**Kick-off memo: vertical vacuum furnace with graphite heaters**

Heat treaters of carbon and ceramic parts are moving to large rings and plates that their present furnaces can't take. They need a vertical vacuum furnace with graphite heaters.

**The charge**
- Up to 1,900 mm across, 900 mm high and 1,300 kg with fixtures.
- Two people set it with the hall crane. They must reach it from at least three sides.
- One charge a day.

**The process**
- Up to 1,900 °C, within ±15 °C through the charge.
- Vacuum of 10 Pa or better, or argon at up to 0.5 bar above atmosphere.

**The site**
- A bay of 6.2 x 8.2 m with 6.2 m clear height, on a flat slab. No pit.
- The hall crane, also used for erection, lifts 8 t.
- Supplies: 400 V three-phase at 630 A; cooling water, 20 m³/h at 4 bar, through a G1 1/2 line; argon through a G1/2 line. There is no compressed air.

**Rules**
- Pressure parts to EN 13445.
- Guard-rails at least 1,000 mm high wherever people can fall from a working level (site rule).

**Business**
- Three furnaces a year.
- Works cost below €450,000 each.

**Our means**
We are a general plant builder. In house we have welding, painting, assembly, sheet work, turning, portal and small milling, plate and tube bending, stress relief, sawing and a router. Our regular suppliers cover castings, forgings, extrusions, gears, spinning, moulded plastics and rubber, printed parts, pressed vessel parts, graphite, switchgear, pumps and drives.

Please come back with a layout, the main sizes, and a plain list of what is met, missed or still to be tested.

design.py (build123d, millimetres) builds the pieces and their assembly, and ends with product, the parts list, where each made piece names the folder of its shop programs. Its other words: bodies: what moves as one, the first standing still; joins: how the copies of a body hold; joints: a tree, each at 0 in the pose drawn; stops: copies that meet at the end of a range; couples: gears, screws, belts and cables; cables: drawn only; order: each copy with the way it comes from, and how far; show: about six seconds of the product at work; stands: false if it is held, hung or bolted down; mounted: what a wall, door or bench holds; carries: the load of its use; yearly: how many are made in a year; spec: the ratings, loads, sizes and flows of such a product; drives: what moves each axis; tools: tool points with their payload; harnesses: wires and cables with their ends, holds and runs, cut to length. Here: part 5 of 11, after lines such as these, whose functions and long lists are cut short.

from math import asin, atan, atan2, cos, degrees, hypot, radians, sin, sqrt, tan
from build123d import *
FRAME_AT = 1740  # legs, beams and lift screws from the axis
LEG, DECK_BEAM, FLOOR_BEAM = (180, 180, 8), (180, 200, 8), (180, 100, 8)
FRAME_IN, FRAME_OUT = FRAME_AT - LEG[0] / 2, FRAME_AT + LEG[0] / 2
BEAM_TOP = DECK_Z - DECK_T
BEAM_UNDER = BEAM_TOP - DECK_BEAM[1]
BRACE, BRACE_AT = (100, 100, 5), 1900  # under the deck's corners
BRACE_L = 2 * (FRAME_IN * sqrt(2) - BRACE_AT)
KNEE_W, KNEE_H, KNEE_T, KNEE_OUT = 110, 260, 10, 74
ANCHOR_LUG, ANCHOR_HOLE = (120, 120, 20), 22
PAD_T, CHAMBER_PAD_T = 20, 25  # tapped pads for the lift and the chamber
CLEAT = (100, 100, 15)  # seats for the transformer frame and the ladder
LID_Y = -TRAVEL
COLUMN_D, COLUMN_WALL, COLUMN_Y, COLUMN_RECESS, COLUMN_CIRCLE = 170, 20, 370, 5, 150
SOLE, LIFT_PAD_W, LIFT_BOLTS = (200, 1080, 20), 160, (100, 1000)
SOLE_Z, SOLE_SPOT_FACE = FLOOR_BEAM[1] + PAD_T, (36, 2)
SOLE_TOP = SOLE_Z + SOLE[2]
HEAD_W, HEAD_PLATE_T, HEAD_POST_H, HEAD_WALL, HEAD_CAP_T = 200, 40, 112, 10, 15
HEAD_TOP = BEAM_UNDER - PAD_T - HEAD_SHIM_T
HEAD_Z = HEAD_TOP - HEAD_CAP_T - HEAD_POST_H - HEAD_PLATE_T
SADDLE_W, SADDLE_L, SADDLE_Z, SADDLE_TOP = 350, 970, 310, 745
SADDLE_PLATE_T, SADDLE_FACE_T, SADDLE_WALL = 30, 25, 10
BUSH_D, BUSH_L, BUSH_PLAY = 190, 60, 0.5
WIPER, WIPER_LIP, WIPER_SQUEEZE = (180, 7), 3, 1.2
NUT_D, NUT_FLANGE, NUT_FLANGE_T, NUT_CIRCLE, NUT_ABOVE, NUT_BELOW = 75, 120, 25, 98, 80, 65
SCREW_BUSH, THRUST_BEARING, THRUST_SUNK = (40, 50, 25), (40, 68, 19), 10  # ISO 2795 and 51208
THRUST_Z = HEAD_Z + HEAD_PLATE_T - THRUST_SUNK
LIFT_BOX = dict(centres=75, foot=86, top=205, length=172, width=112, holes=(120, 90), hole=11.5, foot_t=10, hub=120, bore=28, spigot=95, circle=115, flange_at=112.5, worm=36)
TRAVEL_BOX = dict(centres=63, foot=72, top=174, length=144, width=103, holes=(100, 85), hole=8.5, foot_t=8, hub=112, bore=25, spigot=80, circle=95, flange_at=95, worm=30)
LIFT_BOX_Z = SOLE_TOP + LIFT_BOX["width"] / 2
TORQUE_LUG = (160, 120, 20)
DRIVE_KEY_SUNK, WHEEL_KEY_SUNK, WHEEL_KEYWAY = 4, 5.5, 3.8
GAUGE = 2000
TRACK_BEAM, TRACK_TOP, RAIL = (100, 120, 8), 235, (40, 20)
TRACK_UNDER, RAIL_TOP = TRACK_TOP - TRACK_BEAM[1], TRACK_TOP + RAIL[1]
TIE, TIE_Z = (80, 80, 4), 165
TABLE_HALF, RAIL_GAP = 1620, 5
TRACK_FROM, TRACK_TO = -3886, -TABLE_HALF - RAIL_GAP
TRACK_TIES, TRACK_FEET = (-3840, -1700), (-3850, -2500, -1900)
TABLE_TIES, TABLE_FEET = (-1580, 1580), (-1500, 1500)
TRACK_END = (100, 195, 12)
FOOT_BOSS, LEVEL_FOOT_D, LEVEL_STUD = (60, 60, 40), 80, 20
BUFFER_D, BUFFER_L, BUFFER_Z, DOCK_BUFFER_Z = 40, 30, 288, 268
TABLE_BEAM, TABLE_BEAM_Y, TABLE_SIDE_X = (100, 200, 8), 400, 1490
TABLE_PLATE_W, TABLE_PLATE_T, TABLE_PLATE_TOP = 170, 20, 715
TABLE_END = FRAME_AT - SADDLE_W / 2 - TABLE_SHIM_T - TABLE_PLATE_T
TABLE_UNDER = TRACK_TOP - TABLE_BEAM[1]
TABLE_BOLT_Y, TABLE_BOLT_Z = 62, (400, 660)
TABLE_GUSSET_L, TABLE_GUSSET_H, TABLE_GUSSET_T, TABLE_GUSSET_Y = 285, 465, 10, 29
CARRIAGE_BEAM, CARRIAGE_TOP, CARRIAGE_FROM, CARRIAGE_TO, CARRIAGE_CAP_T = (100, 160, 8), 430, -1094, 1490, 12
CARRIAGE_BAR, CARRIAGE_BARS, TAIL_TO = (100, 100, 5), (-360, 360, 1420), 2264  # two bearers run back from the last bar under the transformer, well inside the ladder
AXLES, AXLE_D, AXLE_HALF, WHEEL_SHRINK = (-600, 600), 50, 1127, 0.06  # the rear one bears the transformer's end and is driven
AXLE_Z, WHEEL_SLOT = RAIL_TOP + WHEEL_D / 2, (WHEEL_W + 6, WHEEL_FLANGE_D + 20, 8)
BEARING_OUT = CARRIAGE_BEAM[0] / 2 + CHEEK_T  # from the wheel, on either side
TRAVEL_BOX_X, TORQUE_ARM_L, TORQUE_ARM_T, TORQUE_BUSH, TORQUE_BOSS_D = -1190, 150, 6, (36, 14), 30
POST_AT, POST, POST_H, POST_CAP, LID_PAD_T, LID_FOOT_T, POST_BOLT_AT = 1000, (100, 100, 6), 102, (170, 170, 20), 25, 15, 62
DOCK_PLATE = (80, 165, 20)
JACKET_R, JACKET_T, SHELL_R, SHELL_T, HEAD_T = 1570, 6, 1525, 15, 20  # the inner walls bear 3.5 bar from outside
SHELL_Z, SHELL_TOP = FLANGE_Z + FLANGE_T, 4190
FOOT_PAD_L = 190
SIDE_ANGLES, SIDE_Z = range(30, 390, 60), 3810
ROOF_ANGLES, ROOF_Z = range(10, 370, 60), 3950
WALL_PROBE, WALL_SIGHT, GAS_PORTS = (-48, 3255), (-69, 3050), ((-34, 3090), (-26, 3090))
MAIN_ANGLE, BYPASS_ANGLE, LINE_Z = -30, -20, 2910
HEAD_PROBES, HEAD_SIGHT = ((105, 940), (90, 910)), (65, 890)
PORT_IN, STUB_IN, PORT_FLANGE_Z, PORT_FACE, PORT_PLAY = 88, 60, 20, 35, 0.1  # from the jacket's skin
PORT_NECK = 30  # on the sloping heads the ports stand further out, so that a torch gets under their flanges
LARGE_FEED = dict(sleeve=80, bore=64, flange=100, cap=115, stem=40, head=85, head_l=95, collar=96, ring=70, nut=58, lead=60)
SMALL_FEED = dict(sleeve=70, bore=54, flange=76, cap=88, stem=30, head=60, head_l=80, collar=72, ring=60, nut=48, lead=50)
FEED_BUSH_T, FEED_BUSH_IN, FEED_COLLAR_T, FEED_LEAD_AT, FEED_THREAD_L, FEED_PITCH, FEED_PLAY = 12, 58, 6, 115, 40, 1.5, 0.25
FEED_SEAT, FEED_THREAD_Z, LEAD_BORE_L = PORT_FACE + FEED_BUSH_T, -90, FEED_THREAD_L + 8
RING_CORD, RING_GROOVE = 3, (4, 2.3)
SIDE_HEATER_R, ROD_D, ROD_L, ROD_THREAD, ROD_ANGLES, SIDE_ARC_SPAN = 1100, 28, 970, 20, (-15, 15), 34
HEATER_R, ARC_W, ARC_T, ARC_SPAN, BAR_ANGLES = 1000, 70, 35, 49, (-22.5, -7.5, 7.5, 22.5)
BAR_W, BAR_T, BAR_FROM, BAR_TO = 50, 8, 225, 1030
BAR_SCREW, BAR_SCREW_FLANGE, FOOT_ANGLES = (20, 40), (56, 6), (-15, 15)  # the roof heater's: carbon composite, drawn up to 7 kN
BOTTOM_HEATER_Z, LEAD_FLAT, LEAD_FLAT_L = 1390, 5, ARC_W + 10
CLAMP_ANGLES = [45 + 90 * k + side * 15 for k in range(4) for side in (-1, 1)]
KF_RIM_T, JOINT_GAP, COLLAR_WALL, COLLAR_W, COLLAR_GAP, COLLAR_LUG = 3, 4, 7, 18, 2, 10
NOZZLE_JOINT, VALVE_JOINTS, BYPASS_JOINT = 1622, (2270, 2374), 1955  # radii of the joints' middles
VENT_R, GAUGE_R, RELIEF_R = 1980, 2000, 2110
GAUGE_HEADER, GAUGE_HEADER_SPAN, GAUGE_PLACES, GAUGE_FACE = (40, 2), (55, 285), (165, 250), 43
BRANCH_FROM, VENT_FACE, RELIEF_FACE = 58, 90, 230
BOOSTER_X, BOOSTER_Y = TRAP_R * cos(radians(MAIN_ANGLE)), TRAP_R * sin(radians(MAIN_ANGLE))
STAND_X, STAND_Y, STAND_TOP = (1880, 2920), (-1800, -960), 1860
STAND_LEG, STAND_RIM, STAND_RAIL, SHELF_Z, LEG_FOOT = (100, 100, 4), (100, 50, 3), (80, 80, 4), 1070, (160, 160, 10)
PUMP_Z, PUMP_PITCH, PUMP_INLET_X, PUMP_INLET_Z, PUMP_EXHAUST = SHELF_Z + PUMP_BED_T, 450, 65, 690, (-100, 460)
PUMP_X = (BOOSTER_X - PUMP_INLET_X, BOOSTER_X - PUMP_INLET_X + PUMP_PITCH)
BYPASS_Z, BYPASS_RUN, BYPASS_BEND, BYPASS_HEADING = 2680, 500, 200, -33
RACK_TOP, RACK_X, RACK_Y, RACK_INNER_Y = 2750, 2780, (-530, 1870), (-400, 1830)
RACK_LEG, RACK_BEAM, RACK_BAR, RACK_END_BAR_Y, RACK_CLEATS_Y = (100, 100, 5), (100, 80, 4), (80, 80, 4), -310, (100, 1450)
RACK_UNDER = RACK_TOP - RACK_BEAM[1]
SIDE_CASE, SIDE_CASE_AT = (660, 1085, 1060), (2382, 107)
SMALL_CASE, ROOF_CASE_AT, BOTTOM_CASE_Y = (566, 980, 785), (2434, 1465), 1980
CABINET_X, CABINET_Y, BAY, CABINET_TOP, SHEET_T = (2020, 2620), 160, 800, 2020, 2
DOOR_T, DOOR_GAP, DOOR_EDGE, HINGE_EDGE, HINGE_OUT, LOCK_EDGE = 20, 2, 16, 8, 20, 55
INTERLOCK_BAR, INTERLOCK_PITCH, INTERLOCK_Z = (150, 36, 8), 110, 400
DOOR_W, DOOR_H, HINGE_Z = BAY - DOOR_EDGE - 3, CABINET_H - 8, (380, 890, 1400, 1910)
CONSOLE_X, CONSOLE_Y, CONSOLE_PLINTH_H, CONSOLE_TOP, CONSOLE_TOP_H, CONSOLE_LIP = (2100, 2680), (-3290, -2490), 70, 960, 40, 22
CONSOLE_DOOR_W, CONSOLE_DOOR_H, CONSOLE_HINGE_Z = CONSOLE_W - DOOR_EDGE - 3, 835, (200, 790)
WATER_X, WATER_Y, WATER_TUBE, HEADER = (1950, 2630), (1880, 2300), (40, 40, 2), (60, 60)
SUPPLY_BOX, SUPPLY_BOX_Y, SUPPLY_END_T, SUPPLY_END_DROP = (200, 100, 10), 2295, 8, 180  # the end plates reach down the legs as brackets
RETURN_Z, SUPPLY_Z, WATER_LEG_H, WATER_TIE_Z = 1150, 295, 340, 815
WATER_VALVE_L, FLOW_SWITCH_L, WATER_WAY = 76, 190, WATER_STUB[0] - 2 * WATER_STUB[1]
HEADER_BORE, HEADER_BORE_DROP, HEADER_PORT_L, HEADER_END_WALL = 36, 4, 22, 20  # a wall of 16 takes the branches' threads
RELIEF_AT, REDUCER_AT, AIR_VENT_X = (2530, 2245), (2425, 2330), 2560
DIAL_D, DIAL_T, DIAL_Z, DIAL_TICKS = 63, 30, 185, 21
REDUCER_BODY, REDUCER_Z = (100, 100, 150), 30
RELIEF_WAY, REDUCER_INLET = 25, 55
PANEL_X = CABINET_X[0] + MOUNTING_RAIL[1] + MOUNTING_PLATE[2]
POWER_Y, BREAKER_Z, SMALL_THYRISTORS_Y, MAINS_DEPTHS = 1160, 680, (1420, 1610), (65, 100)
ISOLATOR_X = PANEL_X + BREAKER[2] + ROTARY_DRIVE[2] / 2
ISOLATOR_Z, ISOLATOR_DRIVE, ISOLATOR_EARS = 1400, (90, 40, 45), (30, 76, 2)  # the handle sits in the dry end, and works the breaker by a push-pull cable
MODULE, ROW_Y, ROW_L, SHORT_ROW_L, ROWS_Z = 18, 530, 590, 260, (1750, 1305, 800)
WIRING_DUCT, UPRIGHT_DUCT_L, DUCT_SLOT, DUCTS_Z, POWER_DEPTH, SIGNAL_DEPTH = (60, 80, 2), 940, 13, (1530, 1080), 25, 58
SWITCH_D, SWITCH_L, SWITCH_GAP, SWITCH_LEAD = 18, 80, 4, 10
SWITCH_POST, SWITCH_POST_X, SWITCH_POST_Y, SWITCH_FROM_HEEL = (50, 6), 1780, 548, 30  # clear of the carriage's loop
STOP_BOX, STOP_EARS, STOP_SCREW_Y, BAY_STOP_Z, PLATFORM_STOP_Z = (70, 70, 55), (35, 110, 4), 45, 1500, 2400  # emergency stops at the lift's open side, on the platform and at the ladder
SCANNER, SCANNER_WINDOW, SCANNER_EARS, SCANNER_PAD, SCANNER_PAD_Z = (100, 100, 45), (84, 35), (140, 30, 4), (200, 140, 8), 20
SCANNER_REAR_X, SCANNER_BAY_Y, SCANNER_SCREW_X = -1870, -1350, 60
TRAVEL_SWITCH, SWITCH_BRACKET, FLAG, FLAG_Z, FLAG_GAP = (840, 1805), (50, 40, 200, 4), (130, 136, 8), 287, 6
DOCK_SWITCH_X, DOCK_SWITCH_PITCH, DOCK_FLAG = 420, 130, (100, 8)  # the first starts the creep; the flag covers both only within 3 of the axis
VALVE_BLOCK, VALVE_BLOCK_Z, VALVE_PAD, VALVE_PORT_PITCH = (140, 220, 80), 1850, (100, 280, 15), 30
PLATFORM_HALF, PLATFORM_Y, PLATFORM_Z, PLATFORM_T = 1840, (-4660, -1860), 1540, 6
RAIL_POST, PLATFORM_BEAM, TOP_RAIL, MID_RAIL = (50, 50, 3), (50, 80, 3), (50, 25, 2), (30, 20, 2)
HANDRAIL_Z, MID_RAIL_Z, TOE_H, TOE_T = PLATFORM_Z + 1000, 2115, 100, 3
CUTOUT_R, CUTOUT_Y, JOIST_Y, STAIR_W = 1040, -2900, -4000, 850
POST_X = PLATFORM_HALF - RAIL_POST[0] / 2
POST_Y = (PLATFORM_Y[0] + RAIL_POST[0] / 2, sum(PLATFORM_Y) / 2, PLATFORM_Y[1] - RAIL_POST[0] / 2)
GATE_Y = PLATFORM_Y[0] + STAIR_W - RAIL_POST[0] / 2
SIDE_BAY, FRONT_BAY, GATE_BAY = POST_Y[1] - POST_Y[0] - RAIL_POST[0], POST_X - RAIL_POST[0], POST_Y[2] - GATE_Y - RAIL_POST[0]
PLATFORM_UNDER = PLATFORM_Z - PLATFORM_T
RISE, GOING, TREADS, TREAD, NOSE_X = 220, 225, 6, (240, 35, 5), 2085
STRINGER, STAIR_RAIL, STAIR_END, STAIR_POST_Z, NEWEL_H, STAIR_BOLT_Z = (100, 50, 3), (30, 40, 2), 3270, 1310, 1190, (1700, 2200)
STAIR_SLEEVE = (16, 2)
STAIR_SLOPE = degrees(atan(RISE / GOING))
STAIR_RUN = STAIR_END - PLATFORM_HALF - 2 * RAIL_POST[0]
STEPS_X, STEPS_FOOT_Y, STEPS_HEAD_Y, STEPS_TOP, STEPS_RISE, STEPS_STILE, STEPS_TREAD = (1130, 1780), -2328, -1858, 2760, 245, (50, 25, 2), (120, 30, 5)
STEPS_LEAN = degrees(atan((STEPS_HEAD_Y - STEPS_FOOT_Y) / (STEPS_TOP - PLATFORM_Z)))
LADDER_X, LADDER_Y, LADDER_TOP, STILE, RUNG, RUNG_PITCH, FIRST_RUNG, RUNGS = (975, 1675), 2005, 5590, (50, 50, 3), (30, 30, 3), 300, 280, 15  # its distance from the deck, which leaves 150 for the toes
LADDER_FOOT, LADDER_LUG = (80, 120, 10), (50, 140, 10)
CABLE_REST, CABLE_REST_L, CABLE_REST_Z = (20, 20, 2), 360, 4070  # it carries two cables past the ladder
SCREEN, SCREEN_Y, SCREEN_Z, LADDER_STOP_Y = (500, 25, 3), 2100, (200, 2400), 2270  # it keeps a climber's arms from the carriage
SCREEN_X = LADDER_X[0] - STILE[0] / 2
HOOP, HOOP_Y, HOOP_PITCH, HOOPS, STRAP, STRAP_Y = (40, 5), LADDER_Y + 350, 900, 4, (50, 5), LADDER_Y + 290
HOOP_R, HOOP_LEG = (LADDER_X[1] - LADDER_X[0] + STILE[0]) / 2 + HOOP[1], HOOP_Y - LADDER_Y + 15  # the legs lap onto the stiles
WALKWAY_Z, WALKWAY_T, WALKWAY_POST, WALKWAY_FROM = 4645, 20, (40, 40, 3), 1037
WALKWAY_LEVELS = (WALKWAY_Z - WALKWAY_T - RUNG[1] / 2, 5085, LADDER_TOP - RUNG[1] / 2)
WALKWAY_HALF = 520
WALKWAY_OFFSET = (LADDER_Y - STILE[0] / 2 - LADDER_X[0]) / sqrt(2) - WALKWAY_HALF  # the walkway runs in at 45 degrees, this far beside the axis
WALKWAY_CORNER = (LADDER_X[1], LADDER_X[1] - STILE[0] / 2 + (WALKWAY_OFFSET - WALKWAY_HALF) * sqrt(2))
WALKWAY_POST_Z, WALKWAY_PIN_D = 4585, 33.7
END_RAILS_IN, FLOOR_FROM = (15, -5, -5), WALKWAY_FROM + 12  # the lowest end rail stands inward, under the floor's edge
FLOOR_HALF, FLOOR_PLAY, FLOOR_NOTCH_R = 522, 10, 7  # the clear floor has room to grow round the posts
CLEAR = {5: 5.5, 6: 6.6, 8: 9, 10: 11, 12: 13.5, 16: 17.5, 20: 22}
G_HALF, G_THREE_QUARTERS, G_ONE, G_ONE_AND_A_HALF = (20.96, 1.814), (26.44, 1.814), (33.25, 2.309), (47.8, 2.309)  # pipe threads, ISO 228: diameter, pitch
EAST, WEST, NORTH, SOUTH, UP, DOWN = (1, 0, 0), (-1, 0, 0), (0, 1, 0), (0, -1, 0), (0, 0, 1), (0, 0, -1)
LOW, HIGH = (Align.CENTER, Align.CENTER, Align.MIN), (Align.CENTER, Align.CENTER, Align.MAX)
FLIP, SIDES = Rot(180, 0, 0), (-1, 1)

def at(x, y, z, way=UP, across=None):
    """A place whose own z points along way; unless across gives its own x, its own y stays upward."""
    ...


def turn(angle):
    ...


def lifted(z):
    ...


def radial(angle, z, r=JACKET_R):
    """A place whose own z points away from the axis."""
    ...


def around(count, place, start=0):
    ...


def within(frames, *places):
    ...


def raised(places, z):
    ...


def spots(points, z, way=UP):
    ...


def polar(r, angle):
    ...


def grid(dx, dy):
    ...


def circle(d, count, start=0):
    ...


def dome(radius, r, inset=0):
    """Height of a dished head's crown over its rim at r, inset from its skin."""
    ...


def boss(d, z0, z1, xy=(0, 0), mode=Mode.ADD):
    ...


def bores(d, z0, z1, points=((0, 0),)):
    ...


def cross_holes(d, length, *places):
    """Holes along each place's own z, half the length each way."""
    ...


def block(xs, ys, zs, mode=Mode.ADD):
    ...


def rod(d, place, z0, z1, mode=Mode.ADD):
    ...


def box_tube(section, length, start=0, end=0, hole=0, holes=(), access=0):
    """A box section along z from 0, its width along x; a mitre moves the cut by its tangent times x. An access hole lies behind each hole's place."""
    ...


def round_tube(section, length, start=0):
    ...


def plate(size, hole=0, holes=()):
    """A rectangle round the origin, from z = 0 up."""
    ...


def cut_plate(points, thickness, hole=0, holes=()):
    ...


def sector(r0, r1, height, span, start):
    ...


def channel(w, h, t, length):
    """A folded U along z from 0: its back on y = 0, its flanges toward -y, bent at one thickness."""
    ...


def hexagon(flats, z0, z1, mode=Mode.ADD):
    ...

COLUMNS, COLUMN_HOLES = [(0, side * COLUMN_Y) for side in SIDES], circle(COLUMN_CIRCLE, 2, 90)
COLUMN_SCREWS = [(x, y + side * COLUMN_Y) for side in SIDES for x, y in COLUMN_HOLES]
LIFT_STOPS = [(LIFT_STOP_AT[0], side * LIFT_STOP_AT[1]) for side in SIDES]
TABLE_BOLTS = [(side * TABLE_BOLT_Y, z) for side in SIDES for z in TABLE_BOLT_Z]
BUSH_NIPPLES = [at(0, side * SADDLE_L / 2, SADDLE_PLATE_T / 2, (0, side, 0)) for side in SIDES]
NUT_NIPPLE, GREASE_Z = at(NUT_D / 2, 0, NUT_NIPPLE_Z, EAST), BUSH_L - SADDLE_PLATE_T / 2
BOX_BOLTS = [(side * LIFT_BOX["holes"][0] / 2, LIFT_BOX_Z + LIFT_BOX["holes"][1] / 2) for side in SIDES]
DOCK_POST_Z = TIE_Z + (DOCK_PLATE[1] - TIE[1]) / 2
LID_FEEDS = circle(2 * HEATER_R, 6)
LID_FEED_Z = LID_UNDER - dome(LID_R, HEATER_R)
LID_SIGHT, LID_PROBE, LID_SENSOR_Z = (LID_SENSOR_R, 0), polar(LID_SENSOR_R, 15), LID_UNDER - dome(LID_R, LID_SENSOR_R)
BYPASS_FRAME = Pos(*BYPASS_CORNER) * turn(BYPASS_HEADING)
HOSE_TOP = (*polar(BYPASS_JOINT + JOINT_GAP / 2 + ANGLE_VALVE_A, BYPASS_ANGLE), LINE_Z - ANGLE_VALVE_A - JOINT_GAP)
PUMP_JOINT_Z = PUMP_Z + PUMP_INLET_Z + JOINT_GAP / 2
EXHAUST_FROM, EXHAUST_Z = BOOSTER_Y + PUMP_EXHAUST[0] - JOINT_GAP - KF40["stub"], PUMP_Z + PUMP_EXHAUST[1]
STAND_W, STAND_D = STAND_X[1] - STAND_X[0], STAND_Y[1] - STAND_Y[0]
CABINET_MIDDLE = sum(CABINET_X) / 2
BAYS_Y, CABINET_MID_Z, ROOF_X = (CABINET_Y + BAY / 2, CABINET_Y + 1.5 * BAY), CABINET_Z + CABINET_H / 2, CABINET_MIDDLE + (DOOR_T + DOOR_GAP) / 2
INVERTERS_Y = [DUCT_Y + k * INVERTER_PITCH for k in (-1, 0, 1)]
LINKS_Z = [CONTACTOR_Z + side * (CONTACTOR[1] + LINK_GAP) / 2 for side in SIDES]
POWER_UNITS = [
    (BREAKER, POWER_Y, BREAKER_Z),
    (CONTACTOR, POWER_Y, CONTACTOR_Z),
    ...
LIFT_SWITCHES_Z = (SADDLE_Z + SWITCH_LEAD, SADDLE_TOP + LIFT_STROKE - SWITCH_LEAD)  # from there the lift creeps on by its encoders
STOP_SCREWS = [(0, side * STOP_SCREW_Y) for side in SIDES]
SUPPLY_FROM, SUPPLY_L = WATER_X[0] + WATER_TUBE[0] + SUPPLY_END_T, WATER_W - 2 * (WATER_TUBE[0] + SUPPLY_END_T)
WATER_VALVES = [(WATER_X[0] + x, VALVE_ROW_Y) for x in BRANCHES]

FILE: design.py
def make_supply_header():
    """A box section that lies flat; valves, reducer and relief valve screw into its top."""
    ports = [(G_THREE_QUARTERS, xy) for xy in WATER_VALVES] + [(G_ONE, RELIEF_AT), (G_ONE_AND_A_HALF, REDUCER_AT)]
    with BuildPart() as piece:
        add(box_tube(SUPPLY_BOX, SUPPLY_L))
        for (d, _), (x, y) in ports:
            cross_holes(d, 3 * SUPPLY_BOX[2], at(y - SUPPLY_BOX_Y, SUPPLY_BOX[1] / 2, x - SUPPLY_FROM, NORTH))
    return piece.part


def make_header_end():
    """It closes the supply header and carries it on a leg; y = 0 is the header's top."""
    half, h = SUPPLY_BOX[0] / 2 + 4, SUPPLY_BOX[1] + 4
    return cut_plate([(-half, 4), (-half, -h), (-half / 2, -SUPPLY_END_DROP), (half, -SUPPLY_END_DROP), (half, 4)], SUPPLY_END_T)


def make_sediment_trap():
    """It hangs under the air vent; its cock drains the return header."""
    with BuildPart() as piece:
        boss(G_HALF[0], 0, 8)
        hexagon(27, -12, 0)
        boss(44, -110, -12)  # bowl
        boss(22, -150, -110)
        hexagon(36, -205, -150)  # cock
        block((-8, 8), (-45, 0), (-185, -170))
        block((-30, 30), (-45, -38), (-185, -170))  # its wing
        boss(22, -280, -205)  # hose tail
        bores(12, -100, 8)
    return piece.part


def make_air_vent():
    """A float vent at the return header's end."""
    with BuildPart() as piece:
        boss(46, 10, 56)
        fillet(piece.edges().group_by(Axis.Z)[-1], 10)
        hexagon(27, 0, 10)
        boss(G_HALF[0], -12, 0)
        boss(14, 56, 80)  # cap
        bores(10, -12, 45)
    return piece.part

def make_water_gauge():
    """On its stand pipe; the dial looks to +y."""
    dial = at(0, DIAL_T / 2 - 4, DIAL_Z, NORTH)
    with BuildPart() as piece:
        boss(G_HALF[0], -12, DIAL_Z)
        hexagon(27, 0, 12)
        hexagon(22, DIAL_Z - DIAL_D / 2 - 20, DIAL_Z - DIAL_D / 2 + 2)
        rod(DIAL_D, dial, 4 - DIAL_T, 4)
        rod(DIAL_D - 6, dial, 0, 4, Mode.SUBTRACT)
        with Locations(dial):
            with PolarLocations(0.39 * DIAL_D, DIAL_TICKS, -45, 270, endpoint=True):
                Box(7, 1, 0.6, mode=Mode.SUBTRACT)
        with Locations(dial * turn(135) * Pos(0, 8, 0)):
            Box(2, 28, 1.5, align=LOW)  # pointer
        rod(8, dial, 0, 2)
        bores(6, -12, DIAL_Z - DIAL_D / 2)
    return piece.part


def make_water_relief_valve():
    """It passes the whole supply, should the reducer stick open, and blows off toward +y."""
    outlet = at(0, 0, 42, NORTH)
    with BuildPart() as piece:
        boss(G_ONE[0], -14, 0)
        hexagon(41, 0, 16)
        boss(54, 16, 165)
        boss(64, 165, 200)  # spring cap
        chamfer(piece.edges().group_by(Axis.Z)[-1], 4)
        rod(46, outlet, 0, 48)
        bores(RELIEF_WAY, -14, 60)
        rod(RELIEF_WAY + 7, outlet, 0, 48, Mode.SUBTRACT)
    return piece.part


REDUCER_TOP = REDUCER_Z + REDUCER_BODY[2]
REDUCER_MOUTH = at(0, REDUCER_INLET, REDUCER_Z + 50, NORTH)


def make_water_reducer():
    """An angle valve in a square case: its outlet screws into the header at z = 0, the plant's line comes from +y, and the gauge stands on top."""
    with BuildPart() as piece:
        add(lifted(REDUCER_Z) * plate(REDUCER_BODY))
        fillet(piece.edges().filter_by(Axis.Z), 8)
        boss(G_ONE_AND_A_HALF[0], -15, 0)
        hexagon(55, 0, REDUCER_Z)
        rod(62, REDUCER_MOUTH, -REDUCER_INLET, 0)
        bores(HEADER_BORE, -15, REDUCER_Z + 72)
        bores(6, 0, REDUCER_TOP)
        bores(G_HALF[0], REDUCER_TOP - 15, REDUCER_TOP)
        rod(HEADER_BORE - 2, REDUCER_MOUTH, -REDUCER_INLET, 0, Mode.SUBTRACT)
        rod(G_ONE_AND_A_HALF[0], REDUCER_MOUTH, -HEADER_PORT_L, 0, Mode.SUBTRACT)
    return piece.part


def make_water_valve():
    with BuildPart() as piece:
        boss(G_THREE_QUARTERS[0], -9, WATER_VALVE_L)
        hexagon(32, 0, 12)
        boss(38, 12, 52)
        hexagon(32, 52, WATER_VALVE_L - 12)
        rod(14, at(0, 0, 32, NORTH), 0, 38)
        block((-9, 9), (34, 38), (22, 125))  # lever
        bores(WATER_WAY, -9, WATER_VALVE_L)
    return piece.part


def make_flow_switch():
    """The water lifts a magnet float on its guide rod, which hangs from a web across the outlet."""
    with BuildPart() as piece:
        boss(G_THREE_QUARTERS[0], -12, FLOW_SWITCH_L)
        hexagon(32, 0, 18)
        boss(38, 18, 160)
        hexagon(32, 160, FLOW_SWITCH_L - 12)
        block((-18, 18), (-52, -15), (60, 130))  # contact housing
        bores(WATER_WAY, -12, FLOW_SWITCH_L)
        bores(28, 30, 150)  # float chamber, float, rod and web
        boss(20, 45, 80)
        boss(4, 80, FLOW_SWITCH_L - 2)
        block((-1, 1), (-WATER_WAY / 2 - 1, WATER_WAY / 2 + 1), (FLOW_SWITCH_L - 10, FLOW_SWITCH_L - 2))
    return piece.part


# ---------------------------------------------------------------- loading platform and stairs
POST_TOP = HANDRAIL_Z - TOP_RAIL[1]
BEAM_Z = PLATFORM_UNDER - PLATFORM_BEAM[1] / 2
PLATFORM_POSTS = [(-POST_X, y) for y in POST_Y] + [(0, POST_Y[0]), (POST_X, POST_Y[2])]


def stair_holes(z, outside=WEST):
    """The walls that meet are opened for a sleeve, which keeps the bolt from crushing the posts."""
    return dict(hole=CLEAR[10], holes=[at(0, 0, bolt - z, outside) for bolt in STAIR_BOLT_Z], access=STAIR_SLEEVE[0] + 0.5)


def make_stair_sleeve():
    return round_tube(STAIR_SLEEVE, 2 * (RAIL_POST[0] - RAIL_POST[2]))


def make_platform_post():
    return box_tube(RAIL_POST, POST_TOP)


def make_corner_post():
    return box_tube(RAIL_POST, POST_TOP, **stair_holes(0))


def make_gate_post():
    with BuildPart() as piece:
        add(box_tube(RAIL_POST, POST_TOP - PLATFORM_UNDER, **stair_holes(PLATFORM_UNDER)))
        cross_holes(5, 4 * RAIL_POST[2], *[at(0, RAIL_POST[1] / 2, PLATFORM_STOP_Z + z - PLATFORM_UNDER, NORTH) for _, z in STOP_SCREWS])
    return piece.part


def make_platform_leg():
    return box_tube(RAIL_POST, PLATFORM_UNDER)


def make_side_sill():
    return box_tube(RAIL_POST, SIDE_BAY, hole=14, holes=[at(0, 0, SIDE_BAY / 2, NORTH)])


def make_front_sill():
    return box_tube(RAIL_POST, FRONT_BAY)


def make_platform_side_beam():
    return box_tube(PLATFORM_BEAM, SIDE_BAY)


def make_platform_front_beam():
    return box_tube(PLATFORM_BEAM, FRONT_BAY)


def make_platform_rear_beam():
    return box_tube(PLATFORM_BEAM, PLATFORM_HALF - CUTOUT_R - 2 * PLATFORM_BEAM[0])


def make_platform_inner_beam():
    return box_tube(PLATFORM_BEAM, PLATFORM_Y[1] - PLATFORM_Y[0] - PLATFORM_BEAM[0])


def make_platform_joist():
    return box_tube(PLATFORM_BEAM, 2 * CUTOUT_R)


def make_platform_deck():
    with BuildPart() as piece:
        block((-PLATFORM_HALF, PLATFORM_HALF), PLATFORM_Y, (0, PLATFORM_T))
        bores(2 * CUTOUT_R, 0, PLATFORM_T, [(0, CUTOUT_Y)])
        block((-CUTOUT_R, CUTOUT_R), (CUTOUT_Y, 0), (0, PLATFORM_T), Mode.SUBTRACT)
        with Locations(*PLATFORM_POSTS, (POST_X, POST_Y[0]), (POST_X, GATE_Y)):
            Box(RAIL_POST[0] + 2, RAIL_POST[0] + 2, PLATFORM_T, align=LOW, mode=Mode.SUBTRACT)
    return piece.part


def make_left_handrail():
    return box_tube(TOP_RAIL, PLATFORM_Y[1] - PLATFORM_Y[0])


def make_front_handrail():
    return box_tube(TOP_RAIL, 2 * PLATFORM_HALF - TOP_RAIL[0])


def make_right_handrail():
    return box_tube(TOP_RAIL, GATE_BAY + 2 * RAIL_POST[0])


def make_side_mid_rail():
    return box_tube(MID_RAIL, SIDE_BAY)


def make_front_mid_rail():
    return box_tube(MID_RAIL, FRONT_BAY)


def make_right_mid_rail():
    return box_tube(MID_RAIL, GATE_BAY)


def make_side_toe_board():
    return plate((TOE_T, TOE_H, SIDE_BAY))


def make_front_toe_board():
    return plate((TOE_T, TOE_H, FRONT_BAY))


def make_right_toe_board():
    return plate((TOE_T, TOE_H, GATE_BAY))


def make_stair_post():
    return box_tube(RAIL_POST, HANDRAIL_Z - STAIR_POST_Z, **stair_holes(STAIR_POST_Z, EAST))


def make_stair_newel():
    return box_tube(RAIL_POST, NEWEL_H)


def make_stair_stringer():
    return box_tube(STRINGER, STAIR_RUN / cos(radians(STAIR_SLOPE)), STAIR_SLOPE, STAIR_SLOPE)


def make_stair_rail():
    return box_tube(STAIR_RAIL, STAIR_RUN / cos(radians(STAIR_SLOPE)), STAIR_SLOPE, STAIR_SLOPE)


def make_stair_tread():
    return channel(*TREAD, STAIR_W - 2 * RAIL_POST[0])


def make_steps_stile():
    return box_tube(STEPS_STILE, (STEPS_TOP - PLATFORM_Z) / cos(radians(STEPS_LEAN)), STEPS_LEAN, STEPS_LEAN)


def make_steps_tread():
    return channel(*STEPS_TREAD, STEPS_X[1] - STEPS_X[0] - 2 * STEPS_STILE[1])


def make_steps_top():
    return box_tube(TOP_RAIL, STEPS_X[1] - STEPS_X[0])


# ---------------------------------------------------------------- caged ladder and walkway (a toward the ladder, b across)
RUNG_L = LADDER_X[1] - LADDER_X[0] - STILE[0]
FAR_END = (LADDER_X[0] + LADDER_Y - STILE[0] / 2) / sqrt(2)
NEAR_END = (sum(WALKWAY_CORNER) - STILE[0] / 2) / sqrt(2)
RAIL_FROM = WALKWAY_FROM + WALKWAY_POST[0] / 2
PINS = [(WALKWAY_FROM, WALKWAY_OFFSET + side * WALKWAY_HALF) for side in SIDES]
PINS_Z = [SHELL_TOP + dome(JACKET_R, hypot(*pin)) for pin in PINS]
CORNER_POST_Z = WALKWAY_LEVELS[0] - 25


def make_ladder_stile():
    return box_tube(STILE, LADDER_TOP - LADDER_FOOT[2])


def make_ladder_foot():
    return plate(LADDER_FOOT, 14, [(0, 40)])


def make_ladder_rung():
    return box_tube(RUNG, RUNG_L)


def make_ladder_lug():
    """It holds a stile off the frame; drawn round its bolt."""
    w, length, t = LADDER_LUG
    reach = LADDER_Y - STILE[0] / 2 - FRAME_OUT - CLEAT[0] / 2
    with BuildPart() as piece:
        block((-w / 2, w / 2), (reach - length, reach), (0, t))
        bores(CLEAR[12], 0, t)
    return piece.part


def make_cable_rest():
    return box_tube(CABLE_REST, CABLE_REST_L)


def make_ladder_screen():
    stop = [at(SCREEN_Y - LADDER_STOP_Y, 0, BAY_STOP_Z + z - SCREEN_Z[0], NORTH) for _, z in STOP_SCREWS]
    with BuildPart() as piece:
        add(channel(*SCREEN, SCREEN_Z[1] - SCREEN_Z[0]))
        cross_holes(5, 4 * SCREEN[2], *stop)
    return piece.part


def make_ladder_hoop():
    h, t = HOOP
    with BuildPart() as piece:
        add(sector(HOOP_R - t, HOOP_R, h, 180, 0))
        for side in SIDES:
            block((side * (HOOP_R - t), side * HOOP_R), (-HOOP_LEG, 0), (0, h))
    return piece.part


def make_cage_strap():
    return plate((*STRAP, HOOP_PITCH * (HOOPS - 1) + HOOP[0]))


def make_walkway_post():
    return box_tube(WALKWAY_POST, LADDER_TOP - WALKWAY_POST_Z)


def make_walkway_corner():
    return box_tube(STILE, LADDER_TOP - CORNER_POST_Z)


def walkway_pin(k):
    return round_tube((WALKWAY_PIN_D, 0), WALKWAY_POST_Z + 60 - PINS_Z[k], -degrees(asin(hypot(*PINS[k]) / (2 * JACKET_R))))


def make_walkway_pin():
    return walkway_pin(0)


def make_long_walkway_pin():
    return walkway_pin(1)


def make_walkway_far_rail():
    return box_tube(RUNG, FAR_END - RAIL_FROM, 0, -45)


def make_walkway_near_rail():
    return box_tube(RUNG, NEAR_END - RAIL_FROM, 0, 45)


def make_walkway_side_rail():
    return box_tube(RUNG, LADDER_Y - STILE[0] / 2 - WALKWAY_CORNER[1] - STILE[0] / 2)


def make_walkway_end_rail():
    return box_tube(RUNG, 2 * WALKWAY_HALF - WALKWAY_POST[0])


def make_walkway_floor():
    """A plain, clear panel, bedded on the frame in elastic adhesive; its corners are cut back round the posts."""
    side, post = FLOOR_HALF, WALKWAY_POST[0] / 2 + FLOOR_PLAY
    corner = lambda x, y: ((x + y) / sqrt(2), (y - x) / sqrt(2) - WALKWAY_OFFSET)
    rear, right, start = LADDER_Y + RUNG[0] / 2, LADDER_X[1] + RUNG[0] / 2, FLOOR_FROM
    nose = STILE[0] + RUNG[0] + FLOOR_PLAY
    edge = [(start, -side), corner(right, right + (WALKWAY_OFFSET - side) * sqrt(2)), corner(right, rear - nose), corner(right - nose, rear), corner(rear - (WALKWAY_OFFSET + side) * sqrt(2), rear), (start, side)]
    with BuildPart() as piece:
        with BuildSketch() as sketch:
            rim = Polygon(*edge, align=None).wire()
            with Locations(*[(WALKWAY_FROM, s * WALKWAY_HALF) for s in SIDES]):
                Rectangle(2 * post, 2 * post, mode=Mode.SUBTRACT)
            with Locations(corner(LADDER_X[0], LADDER_Y), corner(*WALKWAY_CORNER)):
                Rectangle(STILE[0] + 2 * FLOOR_PLAY, STILE[0] + 2 * FLOOR_PLAY, rotation=45, mode=Mode.SUBTRACT)
            fillet(sketch.vertices().filter_by(lambda v: rim.distance_to(v) > 1), FLOOR_NOTCH_R)
        extrude(amount=WALKWAY_T)
    return piece.part


# ---------------------------------------------------------------- where the copies stand
LIFT_LEGS = around(2, Pos(FRAME_AT, 0, 0))
SADDLE_MIDDLE, HEAD_POST_Z = (SADDLE_Z + SADDLE_TOP) / 2, HEAD_Z + HEAD_PLATE_T
BUSHES = within(LIFT_LEGS, *[at(0, side * COLUMN_Y, z, way, (side * way[2], 0, 0)) for z, way in ((SADDLE_Z + BUSH_L, DOWN), (SADDLE_TOP - BUSH_L, UP)) for side in SIDES])
RAILS_X, TRACK_Z = [side * GAUGE / 2 for side in SIDES], TRACK_TOP - TRACK_BEAM[1] / 2
BETWEEN_RAILS = (TRACK_BEAM[0] - GAUGE) / 2
DOCK_Y = CARRIAGE_BARS[2] + CARRIAGE_BAR[0] / 2 + DOCK_PLATE[2] + BUFFER_L
LID, CARRIAGE_Z = Pos(0, LID_Y, 0), CARRIAGE_TOP - CARRIAGE_BEAM[1] / 2
AXLE_FRAMES = [at(0, LID_Y + y, AXLE_Z, EAST) for y in AXLES]
AXLE_BEARINGS = [at(x + side * BEARING_OUT, LID_Y + y, AXLE_Z, (side, 0, 0)) for y in AXLES for x in RAILS_X for side in SIDES]
LID_POSTS = within([LID], *around(4, Pos(POST_AT, POST_AT, CARRIAGE_TOP)))
LIFT_BOXES = within(LIFT_LEGS, lifted(LIFT_BOX_Z))
TRAVEL_BOXES = [at(TRAVEL_BOX_X, LID_Y + AXLES[1], AXLE_Z, WEST, UP)]
LIFT_MOTORS, TRAVEL_MOTORS = (within(boxes, at(box["flange_at"], -box["centres"], 0, WEST, DOWN)) for boxes, box in ((LIFT_BOXES, LIFT_BOX), (TRAVEL_BOXES, TRAVEL_BOX)))
SIDE_CASE_FRAME, ROOF_CASE_FRAME, BOTTOM_CASE_FRAME = Pos(*SIDE_CASE_AT, RACK_TOP), Pos(*ROOF_CASE_AT, RACK_TOP), LID * Pos(0, BOTTOM_CASE_Y, CARRIAGE_TOP) * turn(90)
BOTTOM_HEATER = LID * lifted(BOTTOM_HEATER_Z)
ROOF_HEATER = lifted(ROOF_Z - SMALL_FEED["lead"] / 2 + LEAD_FLAT - ARC_T) * turn(ROOF_ANGLES[0])
BAR_SCREWS = [turn(60 * k + angle) * Pos(HEATER_R, 0, ARC_T + BAR_T) for k in range(6) for angle in FOOT_ANGLES]
STRIPS = [BOTTOM_HEATER * turn(60 * k + angle) * lifted(ARC_T) for k in range(6) for angle in BAR_ANGLES]
UPPER_ARC_Z = SIDE_Z - LARGE_FEED["lead"] / 2 + LEAD_FLAT - ARC_T
RODS = [turn(middle + angle) * Pos(SIDE_HEATER_R, 0, UPPER_ARC_Z - ROD_L) for middle in SIDE_ANGLES for angle in ROD_ANGLES]
SIDE_FEEDS, ROOF_FEEDS = [radial(angle, SIDE_Z) for angle in SIDE_ANGLES], [radial(angle, ROOF_Z) for angle in ROOF_ANGLES]
BOTTOM_FEEDS = [LID * at(*xy, LID_FEED_Z, DOWN) for xy in LID_FEEDS]
FEED_RINGS = lifted(PORT_FACE - RING_GROOVE[1] / 2), lifted(FEED_SEAT - RING_GROOVE[1] / 2)
FEED_LEAD = lifted(-FEED_LEAD_AT)
CLAMPS, CROWN = [turn(angle) for angle in CLAMP_ANGLES], lifted(SHELL_TOP + dome(JACKET_R, 0))
PROBES = [radial(*WALL_PROBE)] + [Pos(*polar(r, angle), SHELL_TOP + dome(JACKET_R, r) + PORT_NECK) * turn(45) for angle, r in HEAD_PROBES]
SIGHTS = [radial(*WALL_SIGHT), Pos(*polar(HEAD_SIGHT[1], HEAD_SIGHT[0]), SHELL_TOP + dome(JACKET_R, HEAD_SIGHT[1]) + PORT_NECK), LID * at(*LID_SIGHT, LID_SENSOR_Z - PORT_NECK, DOWN)]


def main_line(r):
    return radial(MAIN_ANGLE, LINE_Z, r)


def bypass(r):
    return radial(BYPASS_ANGLE, LINE_Z, r)


def on_rail(row, *modules):
    return [at(PANEL_X, ROW_Y + n * MODULE, ROWS_Z[row], EAST) for n in modules]


# Each joint's own z points away from the chamber; its two flanges lie before and after it
BEFORE, AFTER = FLIP * lifted(JOINT_GAP / 2), lifted(JOINT_GAP / 2)
MAIN_JOINTS = [main_line(r) for r in (NOZZLE_JOINT, *VALVE_JOINTS)]
PUMP_JOINTS = [at(x + PUMP_INLET_X, BOOSTER_Y, PUMP_JOINT_Z, DOWN) for x in PUMP_X]
HOSE_JOINTS = [Pos(*HOSE_TOP) * FLIP * lifted(-JOINT_GAP / 2) * turn(-BYPASS_ANGLE), BYPASS_FRAME * at(-BYPASS_RUN - JOINT_GAP / 2, 0, 0, EAST)]
BYPASS_JOINTS = [bypass(NOZZLE_JOINT), bypass(BYPASS_JOINT), *HOSE_JOINTS]
BYPASS_CLAMPS = [joint * turn(angle) for joint, angle in zip(BYPASS_JOINTS, (90, 90, -90, 90))]
GAUGE_JOINTS = [main_line(GAUGE_R) * at(-offset, GAUGE_FACE + JOINT_GAP / 2, 0, NORTH) for offset in GAUGE_PLACES]
VENT_JOINT, RELIEF_JOINT = main_line(VENT_R) * at(0, VENT_FACE + JOINT_GAP / 2, 0, NORTH), main_line(RELIEF_R) * at(RELIEF_FACE + JOINT_GAP / 2, 0, 0, EAST)
SMALL_JOINTS = [*GAUGE_JOINTS, VENT_JOINT, RELIEF_JOINT]
EXHAUST_JOINTS = [at(x, BOOSTER_Y + PUMP_EXHAUST[0] - JOINT_GAP / 2, EXHAUST_Z, SOUTH) for x in PUMP_X]
BOOSTER = Pos(BOOSTER_X, BOOSTER_Y, 0)
STAND, STAND_DX, STAND_DY = Pos(sum(STAND_X) / 2, sum(STAND_Y) / 2, 0), STAND_W - STAND_LEG[0], STAND_D - STAND_LEG[0]
RACK_Z, RACK_INNER_X = RACK_TOP - RACK_BEAM[1] / 2, FRAME_OUT + RACK_BEAM[0] / 2
RACK_LEGS = [(RACK_X, RACK_Y[0] + RACK_LEG[0] / 2), (RACK_X, RACK_Y[1] - RACK_LEG[0] / 2)]
LADDER_LUGS = [(x, FRAME_OUT + CLEAT[0] / 2) for x in LADDER_X]
CABINET = Pos(CABINET_MIDDLE, CABINET_Y + BAY, 0)
INTERLOCK = at(CABINET_X[1], CABINET_Y + BAY, INTERLOCK_Z, EAST)
INVERTERS = [at(PANEL_X, y, ROWS_Z[2], EAST) for y in INVERTERS_Y]
POWER_FRAMES = [at(PANEL_X, y, z, EAST) for _, y, z in POWER_UNITS]
SHROUDS, ISOLATOR = [at(PANEL_X, POWER_Y, z, EAST) for z in LINKS_Z], at(ISOLATOR_X, CABINET_Y, ISOLATOR_Z, SOUTH)
UPRIGHT_DUCT_Y = ROW_Y + (ROW_L + WIRING_DUCT[0]) / 2
TRAVEL_SWITCHES = [(TRAVEL_SWITCH[0], -TRAVEL_SWITCH[1]), *[(DOCK_SWITCH_X, FRAME_AT + side * DOCK_SWITCH_PITCH / 2) for side in SIDES]]
VALVES = at(FRAME_AT, VALVE_PAD[2] - FRAME_IN, VALVE_BLOCK_Z, NORTH)
# Doors: where the frame's edge is, which way the door runs from its hinges, its width, the height of its middle
DOORS = [(CABINET_X[1], CABINET_Y, 1, DOOR_W, CABINET_MID_Z), (CABINET_X[1], CABINET_Y + 2 * BAY, -1, DOOR_W, CABINET_MID_Z), (CONSOLE_X[1], CONSOLE_Y[0], 1, CONSOLE_DOOR_W, CONSOLE_PLINTH_H + 5 + CONSOLE_DOOR_H / 2)]
DOOR_FRAMES = [at(x + DOOR_GAP + DOOR_T, y + side * (DOOR_EDGE + w / 2), z, EAST) * turn(90 - 90 * side) for x, y, side, w, z in DOORS]
LOCKS = [at(x + DOOR_GAP + DOOR_T, y + side * (DOOR_EDGE + w - LOCK_EDGE), z, EAST) for x, y, side, w, z in DOORS]
HINGES = [[Pos(x + HINGE_OUT, y + side * HINGE_EDGE, z) for z in heights] for (x, y, side, _, _), heights in zip(DOORS, (HINGE_Z, HINGE_Z, CONSOLE_HINGE_Z))]
WATER_POSTS_X = (WATER_X[0] + WATER_TUBE[0] / 2, WATER_X[1] - WATER_TUBE[0] / 2)
RETURN_Y, SUPPLY_Y = WATER_Y[0] + WATER_TUBE[0] / 2, WATER_Y[1] - WATER_TUBE[0] / 2
RETURN_HEADER = at(WATER_X[0], RETURN_Y, RETURN_Z + HEADER[1] / 2, EAST)
SIDE_BAYS = [at(side * POST_X, y + RAIL_POST[0] / 2, 0, NORTH) for side in SIDES for y in POST_Y[:2]]
FRONT_BAYS = [at(x + RAIL_POST[0] / 2, POST_Y[0], 0, EAST) for x in (-POST_X, 0)]
GATE_BAYS = [at(POST_X, GATE_Y + RAIL_POST[0] / 2, 0, NORTH)]
STAIR_SIDES = (POST_Y[0], GATE_Y)
UPSTAIRS = [(x, 0, z) for x, z in (polar(1, 180 - STAIR_SLOPE), polar(1, 90 - STAIR_SLOPE))]
UP_THE_STEPS = [(0, y, z) for y, z in (polar(1, 90 - STEPS_LEAN), polar(1, -STEPS_LEAN))]
WALKWAY, CAGE = turn(45) * Pos(0, WALKWAY_OFFSET, 0), Pos(sum(LADDER_X) / 2, HOOP_Y, LADDER_TOP - HOOP[0] - (HOOPS - 1) * HOOP_PITCH)
WALKWAY_POSTS = [(WALKWAY_FROM, side * WALKWAY_HALF) for side in SIDES]
PIN_FRAMES = [turn(45) * Pos(a, b, z) * turn(degrees(atan2(b, a))) for (a, b), z in zip(PINS, PINS_Z)]
STOP_BOXES = [at(-SWITCH_POST_X - SWITCH_FROM_HEEL, SWITCH_POST_Y + (SWITCH_POST[0] - SWITCH_POST[1]) / 2, BAY_STOP_Z, WEST), at(POST_X, GATE_Y + RAIL_POST[0] / 2, PLATFORM_STOP_Z, NORTH)]
STOP_BOXES += [at(SCREEN_X, LADDER_STOP_Y, BAY_STOP_Z, EAST)]
SCANNERS = [
    at(x, y, SCANNER_PAD_Z + SCANNER_PAD[2], UP, across) * Pos(0, SCANNER_PAD[1] / 2, 0)
    for x, y, across in ((SCANNER_REAR_X, FRAME_OUT, EAST), (0, -FRAME_OUT, WEST), (FRAME_IN, SCANNER_BAY_Y, NORTH))
]
LIFT_SWITCHES = [[at(-side * SWITCH_POST_X, SADDLE_L / 2 + SWITCH_GAP, z, SOUTH) for z in LIFT_SWITCHES_Z] for side in SIDES]

PLACES = {
    # main frame
    "Frame leg": around(4, Pos(FRAME_AT, FRAME_AT, 0)),
    "Deck beam": around(4, at(FRAME_AT, -FRAME_IN, BEAM_TOP - DECK_BEAM[1] / 2, NORTH)),
    "Floor beam": around(4, at(FRAME_AT, -FRAME_IN, FLOOR_BEAM[1] / 2, NORTH)),
    "Deck brace": around(4, at(BRACE_AT, -BRACE_L / 2, BEAM_TOP - BRACE[1] / 2, NORTH), 45),
    "Frame knee": within(around(4, Pos(FRAME_AT, 0, BEAM_UNDER)), at(KNEE_OUT - KNEE_T, -FRAME_IN, 0, EAST), at(KNEE_OUT, FRAME_IN, 0, WEST)),
    "Deck plate": around(4, lifted(BEAM_TOP)),
    "Chamber pad": around(4, Pos(FRAME_OUT - FOOT_PAD_L / 2, 0, BEAM_TOP)),
    "Lower lift pad": within(LIFT_LEGS, lifted(FLOOR_BEAM[1])),
    "Upper lift pad": within(LIFT_LEGS, lifted(BEAM_UNDER - PAD_T)),
    "Anchor lug": around(4, Pos(FRAME_IN - ANCHOR_LUG[0] / 2, FRAME_IN - ANCHOR_LUG[1] / 2, 0)),
    "Frame cleat": spots([(RACK_INNER_X, y) for y in RACK_CLEATS_Y] + LADDER_LUGS, RACK_UNDER - CLEAT[2]),
    # lift legs
    "Lift sole": within(LIFT_LEGS, lifted(SOLE_Z)),

    "Sole bolt": within(LIFT_LEGS, *spots(grid(*LIFT_BOLTS), SOLE_TOP - SOLE_SPOT_FACE[1])),
    "Lift stop": within(LIFT_LEGS, *spots(LIFT_STOPS, SOLE_TOP)),
    "Lift column": within(LIFT_LEGS, *spots(COLUMNS, SOLE_TOP - COLUMN_RECESS)),
    "Column foot screw": within(LIFT_LEGS, *spots(COLUMN_SCREWS, SOLE_Z + 10.5, DOWN)),
    "Column head screw": within(LIFT_LEGS, *spots(COLUMN_SCREWS, HEAD_POST_Z)),
    "Lift gearbox": LIFT_BOXES,
    "Lift worm wheel": LIFT_BOXES,
    "Lift motor": LIFT_MOTORS,
    "Lift rotor": LIFT_MOTORS,
    "Torque lug": within(LIFT_LEGS, at(0, LIFT_BOX["foot"], SOLE_TOP + TORQUE_LUG[1] / 2, NORTH)),
    "Gearbox bolt": within(LIFT_LEGS, *[at(x, LIFT_BOX["foot"] - LIFT_BOX["foot_t"], z, SOUTH) for x, z in BOX_BOLTS]),
    "Saddle floor": within(LIFT_LEGS, lifted(SADDLE_Z)),
    "Saddle roof": within(LIFT_LEGS, lifted(SADDLE_TOP - SADDLE_PLATE_T)),
    "Saddle face": within(LIFT_LEGS, at(-SADDLE_W / 2, 0, SADDLE_MIDDLE, EAST)),
    "Saddle back": within(LIFT_LEGS, at(SADDLE_W / 2 - SADDLE_WALL, 0, SADDLE_MIDDLE, EAST)),
    "Saddle end": within(LIFT_LEGS, *[at((SADDLE_FACE_T - SADDLE_WALL) / 2, y, SADDLE_MIDDLE, SOUTH) for y in (SADDLE_WALL - SADDLE_L / 2, SADDLE_L / 2)]),
    "Column bush": BUSHES,
    "Column wiper": within(BUSHES, lifted(BUSH_L - WIPER[1])),
    "Grease nipple": within(LIFT_LEGS, *raised(BUSH_NIPPLES, SADDLE_Z), *raised([*BUSH_NIPPLES, NUT_NIPPLE], SADDLE_TOP - SADDLE_PLATE_T)),
    "Lift screw": within(LIFT_LEGS, lifted(SOLE_TOP)),
    "Lift nut": within(LIFT_LEGS, lifted(SADDLE_TOP - SADDLE_PLATE_T)),
    "Safety nut": within(LIFT_LEGS, lifted(SADDLE_TOP - SADDLE_PLATE_T)),
    "Lift nut screw": within(LIFT_LEGS, *spots(circle(NUT_CIRCLE, 4, 45), SADDLE_TOP)),
    "Lift key": within(LIFT_BOXES, at(LIFT_BOX["bore"] / 2 - DRIVE_KEY_SUNK, 0, 0, EAST)),
    "Lift head plate": within(LIFT_LEGS, lifted(HEAD_Z)),
    "Lift head post": within(LIFT_LEGS, *spots(COLUMNS, HEAD_POST_Z)),
    "Lift head web": within(LIFT_LEGS, *around(2, at(HEAD_W / 2 - 2 * HEAD_WALL, 0, HEAD_POST_Z + HEAD_POST_H / 2, EAST))),
    "Lift head cap": within(LIFT_LEGS, lifted(HEAD_TOP - HEAD_CAP_T)),
    "Head shim": within(LIFT_LEGS, lifted(HEAD_TOP)),
    "Head bolt": within(LIFT_LEGS, *spots(grid(*LIFT_BOLTS), HEAD_TOP - HEAD_CAP_T, DOWN)),
    "Screw bush": within(LIFT_LEGS, lifted(HEAD_Z)),
    "Thrust bearing seat": within(LIFT_LEGS, lifted(THRUST_Z)),
    "Thrust bearing washer": within(LIFT_LEGS, lifted(THRUST_Z + THRUST_BEARING[2] - 6.5)),
    "Screw lock nut": within(LIFT_LEGS, lifted(THRUST_Z + THRUST_BEARING[2])),
    # lift table
    "Table beam": [at(-TABLE_END, side * TABLE_BEAM_Y, TRACK_TOP - TABLE_BEAM[1] / 2, EAST) for side in SIDES],
    "Table plate": [turn(angle) * at(TABLE_END, side * y, (TABLE_UNDER + TABLE_PLATE_TOP) / 2, EAST) for side in SIDES for angle, y in ((0, TABLE_BEAM_Y), (180, -TABLE_BEAM_Y))],
    "Table gusset": [turn(angle) * at(TABLE_END, side * y + s * TABLE_GUSSET_Y - TABLE_GUSSET_T / 2, TRACK_TOP, NORTH) for side in SIDES for angle, y in ((0, TABLE_BEAM_Y), (180, -TABLE_BEAM_Y)) for s in SIDES],
    "Table shim": within(around(2, Pos()), *[at(TABLE_END + TABLE_PLATE_T, side * TABLE_BEAM_Y, sum(TABLE_BOLT_Z) / 2, EAST) for side in SIDES]),
    "Table bolt": within(around(2, Pos()), *[at(TABLE_END, side * TABLE_BEAM_Y + y, z, WEST) for side in SIDES for y, z in TABLE_BOLTS]),
    "Table arm": [at(x, side * (TABLE_BEAM_Y + TABLE_BEAM[0] / 2), TRACK_Z, (0, side, 0)) for side in SIDES for x in RAILS_X],
    "Table bridge": [at(x, TABLE_BEAM[0] / 2 - TABLE_BEAM_Y, TRACK_Z, NORTH) for x in RAILS_X],
    "Table side": [at(side * TABLE_SIDE_X, TABLE_BEAM[0] / 2 - TABLE_BEAM_Y, TIE_Z, NORTH) for side in SIDES],
    "Table rail": [at(x, -TABLE_HALF, TRACK_TOP + RAIL[1] / 2, NORTH) for x in RAILS_X],
    "Table tie": [at(BETWEEN_RAILS, y, TIE_Z, EAST) for y in TABLE_TIES],
    "Table boss": [Pos(x, y, TRACK_UNDER - FOOT_BOSS[2]) for y in TABLE_FEET for x in RAILS_X],
    "Table foot": [Pos(x, y, 0) for y in TABLE_FEET for x in RAILS_X],
    "Dock post": [at(0, DOCK_Y, DOCK_POST_Z, NORTH)],
    "Dock buffer": [at(0, DOCK_Y, DOCK_BUFFER_Z, SOUTH)],
    # track
    "Track beam": [at(x, TRACK_FROM, TRACK_Z, NORTH) for x in RAILS_X],
    "Track rail": [at(x, TRACK_FROM, TRACK_TOP + RAIL[1] / 2, NORTH) for x in RAILS_X],
    "Track tie": [at(BETWEEN_RAILS, y, TIE_Z, EAST) for y in TRACK_TIES],
    "Track end": [at(x, TRACK_FROM, TRACK_UNDER + TRACK_END[1] / 2, SOUTH) for x in RAILS_X],
    "Track boss": [Pos(x, y, TRACK_UNDER - FOOT_BOSS[2]) for x in RAILS_X for y in TRACK_FEET],
    "Track foot": [Pos(x, y, 0) for x in RAILS_X for y in TRACK_FEET],
    "Track buffer": [at(x, TRACK_FROM, BUFFER_Z, NORTH) for x in RAILS_X],
    # carriage
    "Carriage beam": [LID * at(x, CARRIAGE_FROM, CARRIAGE_Z, NORTH) for x in RAILS_X],
    "Front cap": [LID * at(x, CARRIAGE_FROM, CARRIAGE_TOP, SOUTH) for x in RAILS_X],
    "Tail cap": [LID * at(x, CARRIAGE_TO, CARRIAGE_TOP, NORTH) for x in RAILS_X],
    "Carriage bar": [LID * at(BETWEEN_RAILS, y, CARRIAGE_TOP - CARRIAGE_BAR[1] / 2, EAST) for y in CARRIAGE_BARS],
